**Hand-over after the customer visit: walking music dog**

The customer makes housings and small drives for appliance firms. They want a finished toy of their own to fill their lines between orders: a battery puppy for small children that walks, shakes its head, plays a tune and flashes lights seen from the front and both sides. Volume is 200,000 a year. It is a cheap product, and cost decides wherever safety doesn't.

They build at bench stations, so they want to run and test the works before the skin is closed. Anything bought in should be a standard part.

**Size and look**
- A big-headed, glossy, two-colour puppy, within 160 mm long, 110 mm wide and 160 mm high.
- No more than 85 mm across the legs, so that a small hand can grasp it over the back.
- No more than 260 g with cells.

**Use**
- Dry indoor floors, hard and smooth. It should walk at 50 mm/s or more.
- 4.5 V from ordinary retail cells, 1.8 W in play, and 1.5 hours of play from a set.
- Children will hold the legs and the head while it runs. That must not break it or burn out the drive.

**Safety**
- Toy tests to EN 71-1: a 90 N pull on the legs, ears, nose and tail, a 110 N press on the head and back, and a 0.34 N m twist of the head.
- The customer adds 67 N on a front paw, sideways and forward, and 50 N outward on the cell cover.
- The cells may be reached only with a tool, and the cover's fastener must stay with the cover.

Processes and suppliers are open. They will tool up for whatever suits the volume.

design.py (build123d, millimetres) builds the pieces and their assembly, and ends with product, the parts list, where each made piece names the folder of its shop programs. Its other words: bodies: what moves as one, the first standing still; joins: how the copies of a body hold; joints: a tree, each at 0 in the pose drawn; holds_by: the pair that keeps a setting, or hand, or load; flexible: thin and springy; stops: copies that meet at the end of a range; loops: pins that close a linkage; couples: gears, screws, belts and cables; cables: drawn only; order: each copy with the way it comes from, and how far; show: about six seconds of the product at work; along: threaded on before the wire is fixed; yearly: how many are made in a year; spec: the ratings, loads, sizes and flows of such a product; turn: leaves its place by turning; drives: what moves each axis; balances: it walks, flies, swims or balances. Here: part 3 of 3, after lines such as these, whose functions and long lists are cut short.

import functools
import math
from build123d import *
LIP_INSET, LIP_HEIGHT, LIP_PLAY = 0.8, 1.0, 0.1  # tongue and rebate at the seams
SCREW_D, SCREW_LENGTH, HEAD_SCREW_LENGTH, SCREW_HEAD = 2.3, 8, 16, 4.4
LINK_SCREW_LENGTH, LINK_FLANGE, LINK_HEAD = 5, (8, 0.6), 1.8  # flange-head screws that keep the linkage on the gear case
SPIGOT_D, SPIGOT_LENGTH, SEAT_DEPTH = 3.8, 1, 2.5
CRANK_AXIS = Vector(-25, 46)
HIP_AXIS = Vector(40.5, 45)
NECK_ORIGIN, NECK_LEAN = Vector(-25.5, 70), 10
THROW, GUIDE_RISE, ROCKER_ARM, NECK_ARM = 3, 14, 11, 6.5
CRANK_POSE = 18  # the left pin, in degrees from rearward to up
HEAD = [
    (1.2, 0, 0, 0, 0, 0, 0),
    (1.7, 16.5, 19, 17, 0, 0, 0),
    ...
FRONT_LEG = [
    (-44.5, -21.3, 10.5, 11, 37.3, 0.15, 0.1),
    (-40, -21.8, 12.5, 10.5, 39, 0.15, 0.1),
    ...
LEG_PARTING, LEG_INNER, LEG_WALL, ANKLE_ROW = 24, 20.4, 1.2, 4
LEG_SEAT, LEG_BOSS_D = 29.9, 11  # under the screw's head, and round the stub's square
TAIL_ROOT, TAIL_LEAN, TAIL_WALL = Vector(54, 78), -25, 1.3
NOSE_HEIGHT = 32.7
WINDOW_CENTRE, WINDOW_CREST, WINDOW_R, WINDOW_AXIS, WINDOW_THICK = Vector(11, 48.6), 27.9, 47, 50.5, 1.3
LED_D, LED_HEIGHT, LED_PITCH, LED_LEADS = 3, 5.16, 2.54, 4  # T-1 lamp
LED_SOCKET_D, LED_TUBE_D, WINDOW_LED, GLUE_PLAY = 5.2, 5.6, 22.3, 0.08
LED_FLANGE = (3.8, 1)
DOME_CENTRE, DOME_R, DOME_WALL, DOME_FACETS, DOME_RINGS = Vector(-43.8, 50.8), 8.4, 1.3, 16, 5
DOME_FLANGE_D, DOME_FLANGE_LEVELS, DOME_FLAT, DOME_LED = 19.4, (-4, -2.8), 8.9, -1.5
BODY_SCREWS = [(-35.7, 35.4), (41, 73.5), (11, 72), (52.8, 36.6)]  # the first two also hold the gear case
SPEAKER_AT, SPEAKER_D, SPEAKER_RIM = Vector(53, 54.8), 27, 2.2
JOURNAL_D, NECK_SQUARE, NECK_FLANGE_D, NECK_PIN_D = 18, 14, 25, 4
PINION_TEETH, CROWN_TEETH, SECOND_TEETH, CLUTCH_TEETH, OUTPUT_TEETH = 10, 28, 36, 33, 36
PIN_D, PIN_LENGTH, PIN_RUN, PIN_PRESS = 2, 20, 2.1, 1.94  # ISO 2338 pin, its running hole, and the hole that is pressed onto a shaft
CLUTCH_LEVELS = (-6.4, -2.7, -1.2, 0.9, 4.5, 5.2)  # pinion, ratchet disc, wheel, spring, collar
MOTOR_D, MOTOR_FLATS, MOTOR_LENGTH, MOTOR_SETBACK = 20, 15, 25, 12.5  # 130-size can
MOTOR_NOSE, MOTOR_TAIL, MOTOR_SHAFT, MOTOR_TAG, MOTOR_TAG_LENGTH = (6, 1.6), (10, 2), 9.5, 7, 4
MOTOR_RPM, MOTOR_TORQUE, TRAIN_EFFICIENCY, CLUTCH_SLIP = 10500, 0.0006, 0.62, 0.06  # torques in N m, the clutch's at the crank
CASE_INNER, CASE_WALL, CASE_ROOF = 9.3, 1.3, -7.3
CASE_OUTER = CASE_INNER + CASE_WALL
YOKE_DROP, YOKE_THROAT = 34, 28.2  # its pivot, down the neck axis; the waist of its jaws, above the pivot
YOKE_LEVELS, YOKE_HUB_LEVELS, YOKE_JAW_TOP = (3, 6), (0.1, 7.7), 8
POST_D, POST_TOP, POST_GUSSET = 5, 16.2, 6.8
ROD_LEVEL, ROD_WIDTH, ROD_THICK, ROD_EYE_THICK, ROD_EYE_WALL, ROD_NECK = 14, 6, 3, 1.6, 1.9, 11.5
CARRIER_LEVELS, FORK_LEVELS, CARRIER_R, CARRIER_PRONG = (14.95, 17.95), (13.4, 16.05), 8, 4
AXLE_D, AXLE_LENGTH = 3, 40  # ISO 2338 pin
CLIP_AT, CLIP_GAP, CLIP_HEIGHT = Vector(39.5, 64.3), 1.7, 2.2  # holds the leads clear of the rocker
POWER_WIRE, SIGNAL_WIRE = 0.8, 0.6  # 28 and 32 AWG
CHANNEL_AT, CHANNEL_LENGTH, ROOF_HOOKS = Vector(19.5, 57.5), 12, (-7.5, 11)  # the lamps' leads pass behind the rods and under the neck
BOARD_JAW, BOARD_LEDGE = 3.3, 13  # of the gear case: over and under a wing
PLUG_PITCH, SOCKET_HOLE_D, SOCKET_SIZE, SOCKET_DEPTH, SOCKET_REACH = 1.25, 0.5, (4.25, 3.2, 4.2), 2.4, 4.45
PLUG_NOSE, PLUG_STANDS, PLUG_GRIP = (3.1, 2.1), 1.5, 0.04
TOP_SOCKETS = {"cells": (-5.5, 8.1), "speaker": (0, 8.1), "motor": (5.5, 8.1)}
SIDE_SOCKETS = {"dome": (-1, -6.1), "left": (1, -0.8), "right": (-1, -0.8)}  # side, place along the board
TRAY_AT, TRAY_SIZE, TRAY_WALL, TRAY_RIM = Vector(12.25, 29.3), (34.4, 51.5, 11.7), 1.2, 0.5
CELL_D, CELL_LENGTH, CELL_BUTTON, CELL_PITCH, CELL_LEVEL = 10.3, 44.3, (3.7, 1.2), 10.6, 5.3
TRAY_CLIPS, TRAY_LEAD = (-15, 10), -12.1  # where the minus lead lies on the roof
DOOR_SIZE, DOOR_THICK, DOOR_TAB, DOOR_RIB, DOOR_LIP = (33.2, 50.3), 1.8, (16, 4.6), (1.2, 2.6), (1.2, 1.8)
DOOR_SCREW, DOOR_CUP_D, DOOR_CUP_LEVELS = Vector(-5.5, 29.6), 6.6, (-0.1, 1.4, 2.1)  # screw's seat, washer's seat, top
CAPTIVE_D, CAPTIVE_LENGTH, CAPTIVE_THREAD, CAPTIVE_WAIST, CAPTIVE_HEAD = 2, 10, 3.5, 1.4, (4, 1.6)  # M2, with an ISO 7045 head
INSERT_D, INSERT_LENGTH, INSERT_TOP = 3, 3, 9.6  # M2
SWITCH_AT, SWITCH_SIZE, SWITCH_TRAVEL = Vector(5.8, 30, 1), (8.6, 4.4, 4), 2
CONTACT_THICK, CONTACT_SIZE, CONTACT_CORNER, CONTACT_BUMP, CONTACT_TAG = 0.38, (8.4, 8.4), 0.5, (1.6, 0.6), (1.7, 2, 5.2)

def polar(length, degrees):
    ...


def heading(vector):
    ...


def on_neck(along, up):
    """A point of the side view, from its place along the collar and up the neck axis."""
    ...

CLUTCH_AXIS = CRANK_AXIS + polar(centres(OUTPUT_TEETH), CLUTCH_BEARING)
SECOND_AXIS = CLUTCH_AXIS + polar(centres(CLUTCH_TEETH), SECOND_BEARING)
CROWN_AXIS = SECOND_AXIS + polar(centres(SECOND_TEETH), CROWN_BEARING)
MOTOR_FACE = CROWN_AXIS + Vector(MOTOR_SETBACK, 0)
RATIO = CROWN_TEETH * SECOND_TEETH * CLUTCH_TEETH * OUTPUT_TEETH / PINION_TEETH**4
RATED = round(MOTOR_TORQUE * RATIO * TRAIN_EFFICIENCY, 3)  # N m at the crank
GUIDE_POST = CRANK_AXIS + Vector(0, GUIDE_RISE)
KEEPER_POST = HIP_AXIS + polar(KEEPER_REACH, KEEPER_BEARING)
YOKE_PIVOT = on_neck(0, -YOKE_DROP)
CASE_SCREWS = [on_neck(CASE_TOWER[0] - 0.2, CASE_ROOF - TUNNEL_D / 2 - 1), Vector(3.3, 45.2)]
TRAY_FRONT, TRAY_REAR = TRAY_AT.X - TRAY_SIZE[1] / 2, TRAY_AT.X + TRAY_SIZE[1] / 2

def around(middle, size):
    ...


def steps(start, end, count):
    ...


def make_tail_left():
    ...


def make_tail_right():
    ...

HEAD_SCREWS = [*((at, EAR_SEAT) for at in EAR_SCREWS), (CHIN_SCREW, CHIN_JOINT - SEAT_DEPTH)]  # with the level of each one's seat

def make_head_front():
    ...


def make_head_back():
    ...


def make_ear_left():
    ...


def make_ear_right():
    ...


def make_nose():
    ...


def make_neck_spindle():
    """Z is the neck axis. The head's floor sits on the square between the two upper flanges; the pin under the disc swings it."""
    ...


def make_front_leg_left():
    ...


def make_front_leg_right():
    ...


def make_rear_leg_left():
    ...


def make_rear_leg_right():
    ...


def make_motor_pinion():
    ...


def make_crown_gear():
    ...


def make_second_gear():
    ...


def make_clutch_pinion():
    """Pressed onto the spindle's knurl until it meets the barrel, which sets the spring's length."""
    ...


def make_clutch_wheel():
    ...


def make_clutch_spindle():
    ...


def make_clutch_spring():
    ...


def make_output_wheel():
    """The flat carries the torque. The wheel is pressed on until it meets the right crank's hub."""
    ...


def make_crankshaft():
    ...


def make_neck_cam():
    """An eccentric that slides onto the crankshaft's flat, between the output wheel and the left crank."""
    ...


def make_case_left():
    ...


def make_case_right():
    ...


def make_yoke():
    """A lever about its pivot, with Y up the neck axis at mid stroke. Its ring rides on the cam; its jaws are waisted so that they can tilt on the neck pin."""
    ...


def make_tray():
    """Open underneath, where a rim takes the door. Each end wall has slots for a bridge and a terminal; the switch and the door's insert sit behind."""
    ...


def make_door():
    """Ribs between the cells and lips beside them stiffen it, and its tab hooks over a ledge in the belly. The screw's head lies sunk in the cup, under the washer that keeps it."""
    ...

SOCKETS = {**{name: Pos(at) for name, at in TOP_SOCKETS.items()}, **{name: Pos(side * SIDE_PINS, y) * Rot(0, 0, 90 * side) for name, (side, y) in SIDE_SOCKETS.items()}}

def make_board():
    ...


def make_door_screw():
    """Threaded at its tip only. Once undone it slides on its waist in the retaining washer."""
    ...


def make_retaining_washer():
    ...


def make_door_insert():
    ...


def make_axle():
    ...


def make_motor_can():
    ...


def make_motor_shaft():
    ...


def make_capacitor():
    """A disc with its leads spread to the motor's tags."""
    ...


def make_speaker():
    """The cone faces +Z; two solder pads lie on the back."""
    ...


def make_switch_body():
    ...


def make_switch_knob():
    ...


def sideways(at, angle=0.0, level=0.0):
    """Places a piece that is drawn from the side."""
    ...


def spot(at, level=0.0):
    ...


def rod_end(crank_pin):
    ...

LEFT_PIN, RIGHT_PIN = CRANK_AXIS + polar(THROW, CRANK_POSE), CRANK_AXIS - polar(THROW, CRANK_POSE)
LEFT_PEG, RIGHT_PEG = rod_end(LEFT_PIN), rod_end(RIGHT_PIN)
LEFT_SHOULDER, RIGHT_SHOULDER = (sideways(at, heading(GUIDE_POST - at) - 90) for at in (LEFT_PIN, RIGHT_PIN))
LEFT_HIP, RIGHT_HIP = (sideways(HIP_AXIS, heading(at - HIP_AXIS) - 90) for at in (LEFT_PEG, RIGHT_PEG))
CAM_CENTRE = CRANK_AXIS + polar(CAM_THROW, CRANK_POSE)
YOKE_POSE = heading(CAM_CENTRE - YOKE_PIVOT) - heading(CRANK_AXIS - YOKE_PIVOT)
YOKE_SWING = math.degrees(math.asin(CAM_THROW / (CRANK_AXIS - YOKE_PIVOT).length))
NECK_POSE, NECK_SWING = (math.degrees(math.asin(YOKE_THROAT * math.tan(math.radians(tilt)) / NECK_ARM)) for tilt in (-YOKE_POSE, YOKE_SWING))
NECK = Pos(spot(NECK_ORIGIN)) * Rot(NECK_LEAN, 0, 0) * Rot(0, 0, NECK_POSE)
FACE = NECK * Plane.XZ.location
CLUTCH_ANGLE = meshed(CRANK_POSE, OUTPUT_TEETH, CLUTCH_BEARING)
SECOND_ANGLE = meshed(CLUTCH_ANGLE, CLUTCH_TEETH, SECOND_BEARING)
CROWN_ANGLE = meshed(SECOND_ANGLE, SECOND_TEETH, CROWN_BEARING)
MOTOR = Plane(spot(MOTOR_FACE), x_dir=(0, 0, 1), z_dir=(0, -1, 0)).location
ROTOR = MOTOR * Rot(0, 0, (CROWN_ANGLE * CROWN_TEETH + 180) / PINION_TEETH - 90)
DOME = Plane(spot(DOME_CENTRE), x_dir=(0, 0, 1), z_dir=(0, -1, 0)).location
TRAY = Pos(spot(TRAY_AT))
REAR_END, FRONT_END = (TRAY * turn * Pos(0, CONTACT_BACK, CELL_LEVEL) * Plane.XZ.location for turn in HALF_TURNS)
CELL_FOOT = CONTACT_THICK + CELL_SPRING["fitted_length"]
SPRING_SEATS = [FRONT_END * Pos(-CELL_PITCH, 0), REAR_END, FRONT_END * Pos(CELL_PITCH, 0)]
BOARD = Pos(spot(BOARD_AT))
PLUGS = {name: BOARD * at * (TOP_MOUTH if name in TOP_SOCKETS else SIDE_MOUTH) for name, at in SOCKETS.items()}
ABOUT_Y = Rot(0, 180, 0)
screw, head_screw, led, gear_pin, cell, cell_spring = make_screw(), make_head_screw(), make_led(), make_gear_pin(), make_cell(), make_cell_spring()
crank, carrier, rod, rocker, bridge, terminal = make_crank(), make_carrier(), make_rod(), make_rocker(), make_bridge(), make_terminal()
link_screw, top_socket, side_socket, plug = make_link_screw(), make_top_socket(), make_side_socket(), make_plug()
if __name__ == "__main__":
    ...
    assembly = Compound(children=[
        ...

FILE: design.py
        sideways(TAIL_ROOT, TAIL_LEAN) * make_tail_left(),  # Tail left-1
        sideways(TAIL_ROOT, TAIL_LEAN) * make_tail_right(),  # Tail right-1
        FACE * make_head_front(),  # Face-1
        FACE * make_head_back(),  # Back of head-1
        FACE * Pos(0, NOSE_HEIGHT) * make_nose(),  # Nose-1
        NECK * sideways((0, 0)) * make_ear_left(),  # Ear left-1
        NECK * sideways((0, 0)) * make_ear_right(),  # Ear right-1
        NECK * make_neck_spindle(),  # Neck spindle-1
        LEFT_SHOULDER * make_front_leg_left(),  # Front leg left-1
        RIGHT_SHOULDER * make_front_leg_right(),  # Front leg right-1
        LEFT_HIP * make_rear_leg_left(),  # Rear leg left-1
        RIGHT_HIP * make_rear_leg_right(),  # Rear leg right-1
        sideways((0, 0)) * make_case_left(),  # Gear case left-1
        sideways((0, 0)) * make_case_right(),  # Gear case right-1
        MOTOR * make_motor_can(),  # Motor can-1
        ROTOR * make_motor_shaft(),  # Motor shaft-1
        ROTOR * make_motor_pinion(),  # Motor pinion-1
        MOTOR * Pos(0, 0, -MOTOR_LENGTH - MOTOR_TAIL[1] - 1.2) * make_capacitor(),  # Motor capacitor-1
        sideways(CROWN_AXIS, CROWN_ANGLE) * make_crown_gear(),  # Crown gear-1
        sideways(SECOND_AXIS, SECOND_ANGLE) * make_second_gear(),  # Second gear-1
        sideways(CLUTCH_AXIS, CLUTCH_ANGLE) * make_clutch_wheel(),  # Clutch wheel-1
        sideways(CLUTCH_AXIS, CLUTCH_ANGLE) * make_clutch_pinion(),  # Clutch pinion-1
        sideways(CLUTCH_AXIS, CLUTCH_ANGLE) * make_clutch_spindle(),  # Clutch spindle-1
        sideways(CLUTCH_AXIS, 0, CLUTCH_LEVELS[3]) * make_clutch_spring(),  # Clutch spring-1
        *[sideways(at, 0, -PIN_LENGTH / 2) * gear_pin for at in (CROWN_AXIS, SECOND_AXIS, YOKE_PIVOT)],  # Gear pin
        sideways(CRANK_AXIS, CRANK_POSE) * make_output_wheel(),  # Output wheel-1
        sideways(CRANK_AXIS, CRANK_POSE) * make_crankshaft(),  # Crankshaft-1
        sideways(CRANK_AXIS, CRANK_POSE) * make_neck_cam(),  # Neck cam-1
        sideways(CRANK_AXIS, CRANK_POSE) * crank,  # Crank-1
        sideways(CRANK_AXIS, CRANK_POSE) * ABOUT_Y * crank,  # Crank-2
        LEFT_SHOULDER * carrier,  # Leg carrier-1
        RIGHT_SHOULDER * ABOUT_Y * carrier,  # Leg carrier-2
        sideways(LEFT_PIN, heading(LEFT_PEG - LEFT_PIN), ROD_LEVEL) * rod,  # Rod-1
        sideways(RIGHT_PIN, heading(RIGHT_PEG - RIGHT_PIN), -ROD_LEVEL) * rod,  # Rod-2
        LEFT_HIP * rocker,  # Rocker-1
        RIGHT_HIP * ABOUT_Y * rocker,  # Rocker-2
        sideways(HIP_AXIS, 0, -AXLE_LENGTH / 2) * make_axle(),  # Rear axle-1
        sideways(YOKE_PIVOT, NECK_LEAN + YOKE_POSE) * make_yoke(),  # Neck yoke-1
        TRAY * make_tray(),  # Cell tray-1
        TRAY * make_door(),  # Cell door-1
        *[end * Pos(-CELL_PITCH / 2, 0) * bridge for end in (REAR_END, FRONT_END)],  # Contact bridge
        *[end * Pos(CELL_PITCH, 0) * terminal for end in (REAR_END, FRONT_END)],  # Cell terminal
        *[seat * Pos(0, 0, CONTACT_THICK) * cell_spring for seat in SPRING_SEATS],  # Cell spring
        *[seat * Pos(0, 0, CELL_FOOT) * cell for seat in SPRING_SEATS],  # Cell
        TRAY * Pos(SWITCH_AT) * make_switch_body(),  # Switch body-1
        TRAY * Pos(SWITCH_AT) * Pos(-SWITCH_TRAVEL / 2, 0) * make_switch_knob(),  # Switch knob-1
        BOARD * make_board(),  # Sound board-1
        *[BOARD * SOCKETS[name] * top_socket for name in TOP_SOCKETS],  # Top socket
        *[BOARD * SOCKETS[name] * side_socket for name in SIDE_SOCKETS],  # Side socket
        *[at * plug for at in PLUGS.values()],  # Plug
        Plane(spot(SPEAKER_AT), x_dir=(-1, 0, 0), z_dir=(0, 1, 0)).location * make_speaker(),  # Speaker-1
        DOME * Pos(0, 0, DOME_LED - 1) * led,  # LED-1
        sideways(WINDOW_CENTRE, 0, WINDOW_LED - 1) * led,  # LED-2
        sideways(WINDOW_CENTRE, 0, 1 - WINDOW_LED) * ABOUT_Y * led,  # LED-3
        *[sideways(at, 0, -SEAT_DEPTH) * ABOUT_Y * screw for at in BODY_SCREWS],  # Body screw
        *[sideways(at, 0, -SEAT_DEPTH) * ABOUT_Y * screw for at in CASE_SCREWS],  # Case screw
        *[FACE * Pos(at.X, at.Y, seat) * ABOUT_Y * head_screw for at, seat in HEAD_SCREWS],  # Head screw
        *[joint * Pos(0, 0, LEG_SEAT) * screw for joint in (LEFT_SHOULDER, RIGHT_SHOULDER * ABOUT_Y, LEFT_HIP, RIGHT_HIP * ABOUT_Y)],  # Leg screw
        *[sideways(at) * turn * Pos(0, 0, POST_TOP) * link_screw for turn in (Location(), ABOUT_Y) for at in (GUIDE_POST, KEEPER_POST)],  # Link screw
        TRAY * Pos(DOOR_SCREW.X, DOOR_SCREW.Y, DOOR_CUP_LEVELS[0]) * ABOUT_Y * make_door_screw(),  # Door screw-1
        TRAY * Pos(DOOR_SCREW.X, DOOR_SCREW.Y, DOOR_CUP_LEVELS[1]) * make_retaining_washer(),  # Retaining washer-1
        TRAY * Pos(DOOR_SCREW.X, DOOR_SCREW.Y, INSERT_TOP) * make_door_insert(),  # Door insert-1
    ])


def made(folder, material, finish, **more):
    return {"folder": folder, "material": material, "finish": finish, **more}


def put(*copies, way=None, travel=30):
    return {"put": list(copies), "from": list(way), "travel": travel} if way else {"put": list(copies)}


def hinge(name, on, at, level=0.0, **more):
    return {"name": name, "type": "hinge", "on": on, "moves": name, "at": spot(at, level), "axis": [1, 0, 0], **more}


def hip_range(peg):
    """How far a turn of the crank swings a hip each way from its pose."""
    swings = [heading(rod_end(CRANK_AXIS + polar(THROW, turn)) - HIP_AXIS) - heading(peg - HIP_AXIS) for turn in range(360)]
    return [min(swings), max(swings)]


def lead(d, colour, *points):
    points = [Vector(point) for point in points]
    ways = [((point - before).normalized() + (after - point).normalized()).normalized() for before, point, after in zip(points, points[1:], points[2:])]
    ends = [(b - a).normalized() * 2 * (b - a).normalized().dot(way) - way for a, b, way in ((*points[:2], ways[0]), (*points[-2:], ways[-1]))]
    return {"d": d, "finish": f"{colour} plastic", "through": [["frame", list(point), list(way)] for point, way in zip(points, [ends[0], *ways, ends[1]])]}


def pair(name, d, colours, way, *ends):
    """The two leads of a plug. They run side by side through the points of way, and then each through those of its own end."""
    leads = []
    for sign, colour, end in zip((-1, 1), colours, ends):
        contact = PLUGS[name] * Pos(sign * PLUG_PITCH / 2, 0, PLUG_STANDS)
        leads.append(lead(d, colour, contact.position, *[Vector(point) + Vector(0, 1, 1) * sign * d / 2 for point in way], *end))
    return leads


def through_clip(level):
    return [(level, y, CLIP_AT.Y) for y in steps(*around(CLIP_AT.X, 4.4), 3)]


def flank_pair(name, side):
    """From a wing of the board, down the channel behind the rod, and out along the lamp's tube."""
    wall, (y, z, _), tips = CASE_OUTER + 0.6, WINDOW_CENTRE, WINDOW_LED - LED_FLANGE[1] - LED_LEADS
    channel = [(wall, CHANNEL_AT.X, height) for height in steps(*around(CHANNEL_AT.Y, CHANNEL_LENGTH)[::-1], 4)]
    way = [(17.8, 25.2, 69.4), (13.6, 21, 66.4), *channel, (wall, 16, z), (wall + 0.5, y + 1.8, z)]
    ends = [[(side * 14, y + shift / 2, z), (side * tips, y + shift, z)] for shift in around(0, LED_PITCH)]
    return pair(name, SIGNAL_WIRE, ("white", "blue"), [(side * x, *rest) for x, *rest in way], *ends)


YELLOW, ORANGE, BLACK, WHITE = "#ffd92b plastic", "#ff7a12 plastic", "black plastic", "white plastic"
ACETAL, BRASS = "acetal (POM)", "brass C260"
SCREW = {"bought": f"TAPPING {SCREW_D}x{SCREW_LENGTH}"}
MOTOR_NAME, SWITCH_NAME = "DC motor 130 size 4.5 V 1.4 W 10500 rpm with plain shaft", "slide switch SS12D00 SPDT 50 V 0.5 A"
LEFT, RIGHT, FORWARD, REARWARD, UP, DOWN = (1, 0, 0), (-1, 0, 0), (0, -1, 0), (0, 1, 0), (0, 0, 1), (0, 0, -1)
NECK_AXIS = spot(polar(1, 90 + NECK_LEAN))
AHEAD, ABEAM = Plane(FACE).z_dir, Plane(FACE).x_dir
NECK_PIN = (NECK * Pos(NECK_ARM, 0, YOKE_THROAT - YOKE_DROP)).position
# As the neck pin swings inward it also rises a little in the tilted jaws
JAW_WAY = (Vector(LEFT) - Vector(spot(polar(NECK_ARM * math.cos(math.radians(NECK_SWING / 2)) ** 2 / YOKE_THROAT, 90 + NECK_LEAN + YOKE_POSE)))).normalized()
PLUG = {name: f"Plug-{k}" for k, name in enumerate(PLUGS, 1)}
SOCKET_COPIES = [f"{kind} socket-{k + 1}" for kind, names in (("Top", TOP_SOCKETS), ("Side", SIDE_SOCKETS)) for k in range(len(names))]
KNOB = (TRAY * Pos(SWITCH_AT)).position
PULL_TEST, PRESS_TEST, PAW_TEST, DOOR_TEST, TWIST_TEST = 90, 110, 67, 50, 0.34  # newtons; the twist in N m

product = {
    "name": "Walking music dog",
    "yearly": 200000,
    "pieces": {
        "Body left": made("body_left", "ABS", YELLOW),
        "Body right": made("body_right", "ABS", YELLOW),
        "Window left": made("window_left", "PS", "clear"),
        "Window right": made("window_right", "PS", "clear"),
        "Chest dome": made("dome", "PS", "clear"),
        "Tail left": made("tail_left", "ABS", YELLOW),
        "Tail right": made("tail_right", "ABS", YELLOW),
        "Face": made("head_front", "ABS", YELLOW),
        "Back of head": made("head_back", "ABS", YELLOW),
        "Nose": made("nose", "ABS", BLACK, set=True),
        "Ear left": made("ear_left", "ABS", ORANGE),
        "Ear right": made("ear_right", "ABS", ORANGE),
        "Neck spindle": made("neck_spindle", ACETAL, YELLOW),
        "Front leg left": made("front_leg_left", "ABS", ORANGE),
        "Front leg right": made("front_leg_right", "ABS", ORANGE),
        "Rear leg left": made("rear_leg_left", "ABS", ORANGE),
        "Rear leg right": made("rear_leg_right", "ABS", ORANGE),
        "Gear case left": made("case_left", "ABS", YELLOW),
        "Gear case right": made("case_right", "ABS", YELLOW),
        "Motor pinion": made("motor_pinion", ACETAL, WHITE),
        "Crown gear": made("crown_gear", "PA6", WHITE),
        "Second gear": made("second_gear", ACETAL, WHITE),
        "Clutch wheel": made("clutch_wheel", "PA6", WHITE),
        "Clutch pinion": made("clutch_pinion", ACETAL, WHITE),
        "Clutch spindle": made("clutch_spindle", "cold-heading steel C10C", "steel"),
        "Clutch spring": made("clutch_spring", "spring steel", "steel"),
        "Output wheel": made("output_wheel", "PA6", WHITE),
        "Crankshaft": made("crankshaft", "cold-heading steel C10C", "steel"),
        "Neck cam": made("neck_cam", ACETAL, WHITE),
        "Crank": made("crank", ACETAL, WHITE),
        "Leg carrier": made("carrier", "PA6", WHITE),
        "Rod": made("rod", "PA6", YELLOW),
        "Rocker": made("rocker", ACETAL, WHITE),
        "Neck yoke": made("yoke", "PA6", WHITE),
        "Cell tray": made("tray", "ABS", YELLOW),
        "Cell door": made("door", "ABS", YELLOW),
        "Contact bridge": made("bridge", BRASS, "nickel", set=True),
        "Cell terminal": made("terminal", BRASS, "nickel", set=True),
        "Cell spring": made("cell_spring", "spring steel", "nickel"),
        "Sound board": made("board", "FR4", "green plastic"),
        "Motor can": {"bought": MOTOR_NAME, "material": "steel", "finish": "zinc steel", "grams": 15},
        "Motor shaft": {"bought": MOTOR_NAME, "material": "steel", "finish": "steel", "grams": 0.9},
        "Motor capacitor": {"bought": "ceramic disc capacitor 100 nF 50 V", "material": "ceramic", "finish": "#c8872d plastic", "grams": 0.1},
        "Switch body": {"bought": SWITCH_NAME, "material": "steel", "finish": "nickel", "grams": 0.4},

        "Switch knob": {"bought": SWITCH_NAME, "material": ACETAL, "finish": BLACK, "grams": 0.05},
        "Speaker": {"bought": "mylar speaker 27 mm 32 ohm 0.5 W", "material": "ABS", "finish": BLACK, "grams": 4},
        "LED": {"bought": f"LED {LED_D}", "finish": "clear"},
        "Cell": {"bought": "CELL AAA"},
        "Gear pin": {"bought": f"ISO2338 {PIN_D}x{PIN_LENGTH}"},
        "Rear axle": {"bought": f"ISO2338 {AXLE_D}x{AXLE_LENGTH}"},
        "Head screw": {"bought": f"TAPPING {SCREW_D}x{HEAD_SCREW_LENGTH}"},
        **{f"{place} screw": SCREW for place in ("Body", "Case", "Leg")},
        "Link screw": {
            "bought": f"flange-head tapping screw {SCREW_D} x {LINK_SCREW_LENGTH}, flange {LINK_FLANGE[0]}", "material": "steel", "finish": "zinc steel", "grams": 0.5,
            "threads": [{"male": True, "d": SCREW_D, "pitch": -1, "from": [0, 0, 0], "to": [0, 0, -LINK_SCREW_LENGTH]}],
        },
        "Door screw": {
            "bought": f"captive pan-head screw M{CAPTIVE_D} x {CAPTIVE_LENGTH} with waisted shank", "material": "steel", "finish": "nickel", "grams": 0.3,
            "threads": [{"male": True, "d": CAPTIVE_D, "pitch": 0.4, "from": [0, 0, CAPTIVE_THREAD - CAPTIVE_LENGTH], "to": [0, 0, -CAPTIVE_LENGTH]}],
        },
        "Retaining washer": {"bought": f"nylon retaining washer for M{CAPTIVE_D}", "material": "PA6", "finish": WHITE, "grams": 0.01, "flexible": True},
        "Door insert": {"bought": f"INSERT M{CAPTIVE_D}x{INSERT_LENGTH}"},
        "Top socket": {"bought": "header Molex PicoBlade 53047-0210, 2 pins 1 A", "material": "PA6", "finish": WHITE, "grams": 0.07},
        "Side socket": {"bought": "header Molex PicoBlade 53048-0210, 2 pins 1 A", "material": "PA6", "finish": WHITE, "grams": 0.09},
        "Plug": {"bought": "plug Molex PicoBlade 51021-0200 with two crimp contacts 1 A", "material": "PA6", "finish": WHITE, "grams": 0.05},
    },
    "bodies": {
        "frame": ["Body left-1", "Body right-1"],
        "rotor": ["Motor shaft-1", "Motor pinion-1"],
        "crown": ["Crown gear-1"],
        "second": ["Second gear-1"],
        "clutch": ["Clutch spindle-1", "Clutch pinion-1", "Clutch wheel-1", "Clutch spring-1"],
        "crank": ["Crankshaft-1", "Output wheel-1", "Neck cam-1", "Crank-1", "Crank-2"],
        "left shoulder": ["Leg carrier-1", "Front leg left-1", "Leg screw-1"],
        "right shoulder": ["Leg carrier-2", "Front leg right-1", "Leg screw-2"],
        "left rod": ["Rod-1"],
        "right rod": ["Rod-2"],
        "left hip": ["Rocker-1", "Rear leg left-1", "Leg screw-3"],
        "right hip": ["Rocker-2", "Rear leg right-1", "Leg screw-4"],
        "yoke": ["Neck yoke-1"],
        "neck": ["Neck spindle-1", "Face-1", "Back of head-1", "Nose-1", "Ear left-1", "Ear right-1", "Head screw-1", "Head screw-2", "Head screw-3"],
        "switch": ["Switch knob-1"],
    },
    "joins": [
        # The clutch spindle is knurled under its pinion and drawn plain
        ["Motor pinion-1", "Motor shaft-1", "press"],
        ["Clutch pinion-1", "Clutch spindle-1", "press"],
        *[[copy, "Crankshaft-1", "press"] for copy in ("Output wheel-1", "Crank-1", "Crank-2")],
        ["Window left-1", "Body left-1", "glue"],
        ["Window right-1", "Body right-1", "glue"],
        ["LED-1", "Chest dome-1", "glue"],
        ["LED-2", "Gear case left-1", "glue"],
        ["LED-3", "Gear case right-1", "glue"],
        ["Tail left-1", "Tail right-1", "glue"],
        ["Nose-1", "Face-1", "stake"],
        *[[copy, "Cell tray-1", "stake"] for copy in ("Contact bridge-1", "Contact bridge-2", "Cell terminal-1", "Cell terminal-2")],
        ["Cell spring-1", "Contact bridge-2", "solder"],
        ["Cell spring-2", "Contact bridge-1", "solder"],
        ["Cell spring-3", "Cell terminal-2", "solder"],
        ["Motor capacitor-1", "Motor can-1", "solder"],
        *[[copy, "Sound board-1", "solder"] for copy in SOCKET_COPIES],
        *[[PLUG[name], copy, "press"] for name, copy in zip(SOCKETS, SOCKET_COPIES)],
        ["Door insert-1", "Cell tray-1", "press"],
        ["Retaining washer-1", "Cell door-1", "press"],
    ],
    # Only the crank is driven, and its throw ends every swing, so no stop is met. A shoulder goes round on its pin while its leg swings 12 degrees each way.
    "joints": [
        hinge("crank", "frame", CRANK_AXIS),
        hinge("clutch", "frame", CLUTCH_AXIS),
        hinge("second", "frame", SECOND_AXIS),
        hinge("crown", "frame", CROWN_AXIS),
        {**hinge("rotor", "frame", MOTOR_FACE), "axis": list(FORWARD)},
        hinge("left shoulder", "crank", LEFT_PIN, CARRIER_LEVELS[1]),
        hinge("right shoulder", "crank", RIGHT_PIN, -CARRIER_LEVELS[1]),
        hinge("left rod", "crank", LEFT_PIN, ROD_LEVEL),
        hinge("right rod", "crank", RIGHT_PIN, -ROD_LEVEL),
        hinge("left hip", "frame", HIP_AXIS, CARRIER_LEVELS[0], range=hip_range(LEFT_PEG)),
        hinge("right hip", "frame", HIP_AXIS, -CARRIER_LEVELS[0], range=hip_range(RIGHT_PEG)),
        hinge("yoke", "frame", YOKE_PIVOT, YOKE_LEVELS[0], range=[-YOKE_SWING - YOKE_POSE - 0.02, YOKE_SWING - YOKE_POSE + 0.02]),
        {**hinge("neck", "frame", NECK_ORIGIN, range=[-NECK_SWING - NECK_POSE - 0.2, NECK_SWING - NECK_POSE + 0.2]), "axis": NECK_AXIS},
        {"name": "switch", "type": "slide", "on": "frame", "moves": "switch", "at": list(KNOB), "axis": list(LEFT), "range": [0, SWITCH_TRAVEL], "holds_by": ["Switch body-1", "Switch knob-1"]},
    ],
    "stops": [{"joint": "switch", "at": at, "between": ["Switch knob-1", "Switch body-1"]} for at in (0, SWITCH_TRAVEL)],
    "loops": [
        {"between": ["left shoulder", "frame"], "type": "slot", "at": spot(GUIDE_POST, sum(FORK_LEVELS) / 2), "axis": list(LEFT), "along": spot((GUIDE_POST - LEFT_PIN).normalized())},
        {"between": ["right shoulder", "frame"], "type": "slot", "at": spot(GUIDE_POST, -sum(FORK_LEVELS) / 2), "axis": list(LEFT), "along": spot((GUIDE_POST - RIGHT_PIN).normalized())},
        {"between": ["left rod", "left hip"], "at": spot(LEFT_PEG, ROD_LEVEL), "axis": list(LEFT)},
        {"between": ["right rod", "right hip"], "at": spot(RIGHT_PEG, -ROD_LEVEL), "axis": list(LEFT)},
        {"between": ["yoke", "crank"], "type": "slot", "at": spot(CAM_CENTRE, sum(YOKE_LEVELS) / 2), "axis": list(LEFT), "along": spot((CAM_CENTRE - YOKE_PIVOT).normalized())},
        {"between": ["yoke", "neck"], "type": "slot", "at": list(NECK_PIN), "axis": NECK_AXIS, "along": list(JAW_WAY)},
    ],
    "couples": [
        {"follows": "clutch", "drive": "crank", "ratio": -OUTPUT_TEETH / PINION_TEETH, "between": ["Clutch pinion-1", "Output wheel-1"]},
        {"follows": "second", "drive": "clutch", "ratio": -CLUTCH_TEETH / PINION_TEETH, "between": ["Second gear-1", "Clutch wheel-1"]},
        {"follows": "crown", "drive": "second", "ratio": -SECOND_TEETH / PINION_TEETH, "between": ["Crown gear-1", "Second gear-1"]},
        {"follows": "rotor", "drive": "crown", "ratio": CROWN_TEETH / PINION_TEETH, "between": ["Motor pinion-1", "Crown gear-1"]},
    ],
    "drives": [{"joint": "crank", "by": ["Motor can-1", "Motor shaft-1"], "rated": RATED, "peak": CLUTCH_SLIP, "speed": round(6 * MOTOR_RPM / RATIO)}],
    "balances": True,  # it walks; switched off, it rests on three paws and rocks onto the fourth
    # One rail, 4.5 V from three AAA cells, 0.4 A at play and 0.47 A on a note: plus terminal, slide switch (the only stop), plug J1, reverse guard Q3, resettable fuse F1 (1.1 A).
    # Motor, 0.3 A and 1.4 A for some milliseconds as it starts: low-side MOSFET Q1 (5.7 A) with a freewheel diode, switched by the voice chip U1; 28 AWG pair from plug J2.
    # Speaker, 0.14 A: low-side MOSFET Q2, which U1 pulses for half the time at most; 32 AWG pair from plug LS1.
    # LEDs: the flash outputs of U1 through a resistor each; 32 AWG pairs from plugs D1 to D3. There is no brake, encoder or sensor.
    "cables": [
        lead(POWER_WIRE, "red", (11.8, 34.4, 41.7), (9.6, 35.6, 42.2), (8.4, 38.6, 41.2), (8.3, 42, 36.6)),
        *pair(
            "cells", POWER_WIRE, ("red", "black"), [(-9, 34.8, 79.5), (-12.6, 34.3, 76), (-11.6, 33.2, 68.8), *through_clip(-11.2), (-11.2, 45.2, 63.2), (-8.8, 48.2, 58.5), (-8.4, 48, 50)],
            [(-5, 47.2, 43), (2.5, 44.6, 40.2), (5.8, 42.4, 36.6)],
            [(-9, 46, 43), (-9.4, 41, 41.5), (-9.6, 35, 41.5), (TRAY_LEAD, 27, 41.5), *[(TRAY_LEAD, TRAY_AT.X + y, 41.5) for y in TRAY_CLIPS[::-1]], (-12.3, -10.2, 41.8)],
        ),
        *pair(
            "motor", POWER_WIRE, ("red", "black"), [(9, 34.8, 79.5), (12.6, 34.3, 76), (11.6, 33.2, 68.8), *through_clip(11.2), (11.1, 45.8, 64)],
            [(8.4, 48, 60.5), (5.5, 47.8, 53.5), (1, 47.3, 50)], [(7.6, 48.8, 64.2), (1, 47.3, 64)],
        ),
        *pair(
            "speaker", SIGNAL_WIRE, ("yellow", "yellow"), [(-3, 33.6, 79.4), (-9.4, 32.8, 79), (-13.4, 32.6, 74.5), (-12.6, 33.4, 68), *through_clip(-12.3), (-12.2, 45.4, 64.5), (-9.5, 49.2, 65.4)],
            [(-4, 52.6, 65.3)], [(-1, 50.6, 65.8), (4, 52.6, 65.3)],
        ),
        *flank_pair("left", 1),
        *flank_pair("right", -1),
        *pair(
            "dome", SIGNAL_WIRE, ("white", "blue"), [(-17.2, 19.4, 69.8), (-14.8, 16, 66.6), (-11.8, 10, 65), (-11.8, -6.5, 65.8), (-9.4, -11, 66.5)],
            *[
                [*[spot(on_neck(along, CASE_ROOF + 0.7), x) for along in ROOF_HOOKS[::-1]], (x - 4.6, -35.2, 61.6), (x - 8, -36.4, 57), (-9.2, -37.3, z + 0.5), (-0.3, -37.5, z)]
                for x, z in zip((-4, -4.7), around(DOME_CENTRE.Y, LED_PITCH)[::-1])
            ],
        ),
    ],
    "order": [
        {"group": "motor", "steps": [put("Motor can-1", "Motor shaft-1"), put("Motor pinion-1", way=FORWARD, travel=10), put("Motor capacitor-1", way=REARWARD, travel=6)]},
        {"group": "clutch", "steps": [put("Clutch spindle-1"), *[put(copy, way=RIGHT, travel=16) for copy in ("Clutch spring-1", "Clutch wheel-1", "Clutch pinion-1")]]},
        {"group": "crankshaft", "steps": [put("Crank-2"), put("Crankshaft-1", way=LEFT, travel=10)]},
        {"group": "board", "steps": [put("Sound board-1"), put(*SOCKET_COPIES, way=UP, travel=6)]},
        {"group": "head", "steps": [
            put("Face-1"), put("Nose-1", way=AHEAD, travel=12), put("Ear left-1", way=ABEAM), put("Ear right-1", way=-ABEAM),
            *[put(*copies, way=-AHEAD, travel=60) for copies in (["Neck spindle-1"], ["Back of head-1"], ["Head screw-1", "Head screw-2", "Head screw-3"])],
        ]},
        {"group": "works", "steps": [
            put("Gear case right-1"), put("@crankshaft", way=RIGHT), put("Output wheel-1", way=LEFT), put("Gear pin-1", "Gear pin-2", "Gear pin-3", way=LEFT),
            *[put(copy, way=LEFT) for copy in ("@clutch", "@motor", "Crown gear-1", "Second gear-1", "Neck cam-1", "Neck yoke-1", "Gear case left-1")],
            put("Case screw-1", "Case screw-2", way=RIGHT), put("Crank-1", way=LEFT), put("Rear axle-1", way=LEFT, travel=45),
            {"put": ["@board"], "path": [[0, -BOARD_JAW - 1, 0], [0, 0, 10]]},
            put(PLUG["motor"], way=UP, travel=6),
            *[put(*copies, way=LEFT) for copies in (["LED-2"], [PLUG["left"]], ["Rod-1"], ["Rocker-1", "Leg carrier-1"], ["Link screw-1", "Link screw-2"])],
            *[put(*copies, way=RIGHT) for copies in (["LED-3"], [PLUG["right"]], ["Rod-2"], ["Rocker-2", "Leg carrier-2"], ["Link screw-3", "Link screw-4"])],
        ]},
        {"group": "plus bridge", "steps": [put("Contact bridge-1"), put("Cell spring-2", way=FORWARD, travel=6)]},
        {"group": "minus bridge", "steps": [put("Contact bridge-2"), put("Cell spring-1", way=REARWARD, travel=6)]},
        {"group": "minus terminal", "steps": [put("Cell terminal-2"), put("Cell spring-3", way=REARWARD, travel=6)]},
        {"group": "tray", "steps": [put("Cell tray-1"), *[put(copy, way=DOWN, travel=18) for copy in ("Cell terminal-1", "@plus bridge", "@minus bridge", "@minus terminal")], put("Switch body-1", "Switch knob-1", way=UP, travel=18), put("Door insert-1", way=UP, travel=8)]},
        {"group": "door", "steps": [put("Cell door-1"), put("Retaining washer-1", way=UP, travel=5)]},
        {"group": "tail", "steps": [put("Tail left-1"), put("Tail right-1", way=RIGHT, travel=10)]},
        {"group": "dome", "steps": [put("Chest dome-1"), put("LED-1", way=REARWARD, travel=10)]},
        {"group": "right side", "steps": [put("Body right-1"), put("Window right-1", way=RIGHT, travel=12)]},
        put("Body left-1"), put("Window left-1", way=LEFT, travel=12),
        *[put(copy, way=RIGHT, travel=60) for copy in ("@works", "@tray", "Speaker-1")],
        {"put": ["@head"], "path": [[-NECK_FLANGE_D / 2 - LIP_HEIGHT - 0.3, 0, 0], list(Vector(NECK_AXIS) * 20)]},
        *[put(copy, way=RIGHT, travel=60) for copy in ("@dome", "@tail")],
        {"put": [PLUG["speaker"], PLUG["cells"]], "path": [[0, 0, SOCKET_DEPTH + 0.3], [-30, 0, 0]]}, put(PLUG["dome"], way=RIGHT),
        put("@right side", way=RIGHT, travel=60),
        put(*(f"Body screw-{k + 1}" for k in range(len(BODY_SCREWS))), way=RIGHT, travel=45),
        put("Front leg left-1", "Rear leg left-1", way=LEFT), put("Leg screw-1", "Leg screw-3", way=LEFT),
        put("Front leg right-1", "Rear leg right-1", way=RIGHT), put("Leg screw-2", "Leg screw-4", way=RIGHT),
        *[{"put": [copy], "path": [[0, 0, -6], [inward, 0, 0], [0, 0, -12]]} for copy, inward in (("Cell-1", -CELL_PITCH / 2), ("Cell-3", CELL_PITCH / 2))],
        put("Cell-2", way=DOWN, travel=18),
        {"put": ["@door"], "turn": {"at": [0, TRAY_FRONT - 1, TRAY_AT.Y - DOOR_THICK], "axis": list(LEFT), "angle": -6.5}, "path": [[0, DOOR_TAB[1], -0.5], [0, 0, -0.5], [0, 70, -8]]},
        put("Door screw-1", way=DOWN, travel=16),
    ],
    "show": [{"move": {"switch": SWITCH_TRAVEL}, "seconds": 0.4}, {"light": True, "seconds": 0.3}, {"move": {"crank": 8 * 360}, "seconds": 5.5, "steady": True}],
    "spec": {
        "size": [145, 95, 145], "grams": 180, "volts": 4.5, "watts": 1.8, "run_hours": 1.5,
        "work": [{"drive": "crank", "by": "motor", "out": "left hip", "travel": 32, "newtons": 10, "rated": 1000 * RATED}],
        "loads": [
            {"on": "Front leg left-1", "newtons": PULL_TEST, "way": list(LEFT), "at": spot(LEFT_PIN, LEG_SEAT)},
            {"on": "Rear leg left-1", "newtons": PULL_TEST, "way": list(LEFT), "at": spot(HIP_AXIS, LEG_SEAT)},
            {"on": "Nose-1", "newtons": PULL_TEST, "way": list(AHEAD)},
            {"on": "Ear left-1", "newtons": PULL_TEST, "way": list(ABEAM)},
            {"on": "Tail left-1", "newtons": PULL_TEST, "way": spot(polar(1, 90 + TAIL_LEAN))},
            {"on": "Body left-1", "newtons": PRESS_TEST, "way": list(DOWN), "at": [2, 25, 81]},
            {"on": "Face-1", "newtons": PRESS_TEST, "way": list(DOWN), "at": list((FACE * Pos(0, HEAD[-1][0] - 0.5, 2)).position)},
            {"joint": "neck", "newton_metres": TWIST_TEST},
            {"on": "Cell door-1", "newtons": DOOR_TEST, "way": list(DOWN), "at": spot(TRAY_AT)},
            *[{"on": "Front leg left-1", "newtons": PAW_TEST, "way": list(way), "at": list((LEFT_SHOULDER * Pos(0, FRONT_LEG[2][0], LEG_PARTING)).position)} for way in (LEFT, FORWARD)],
        ],
    },
}
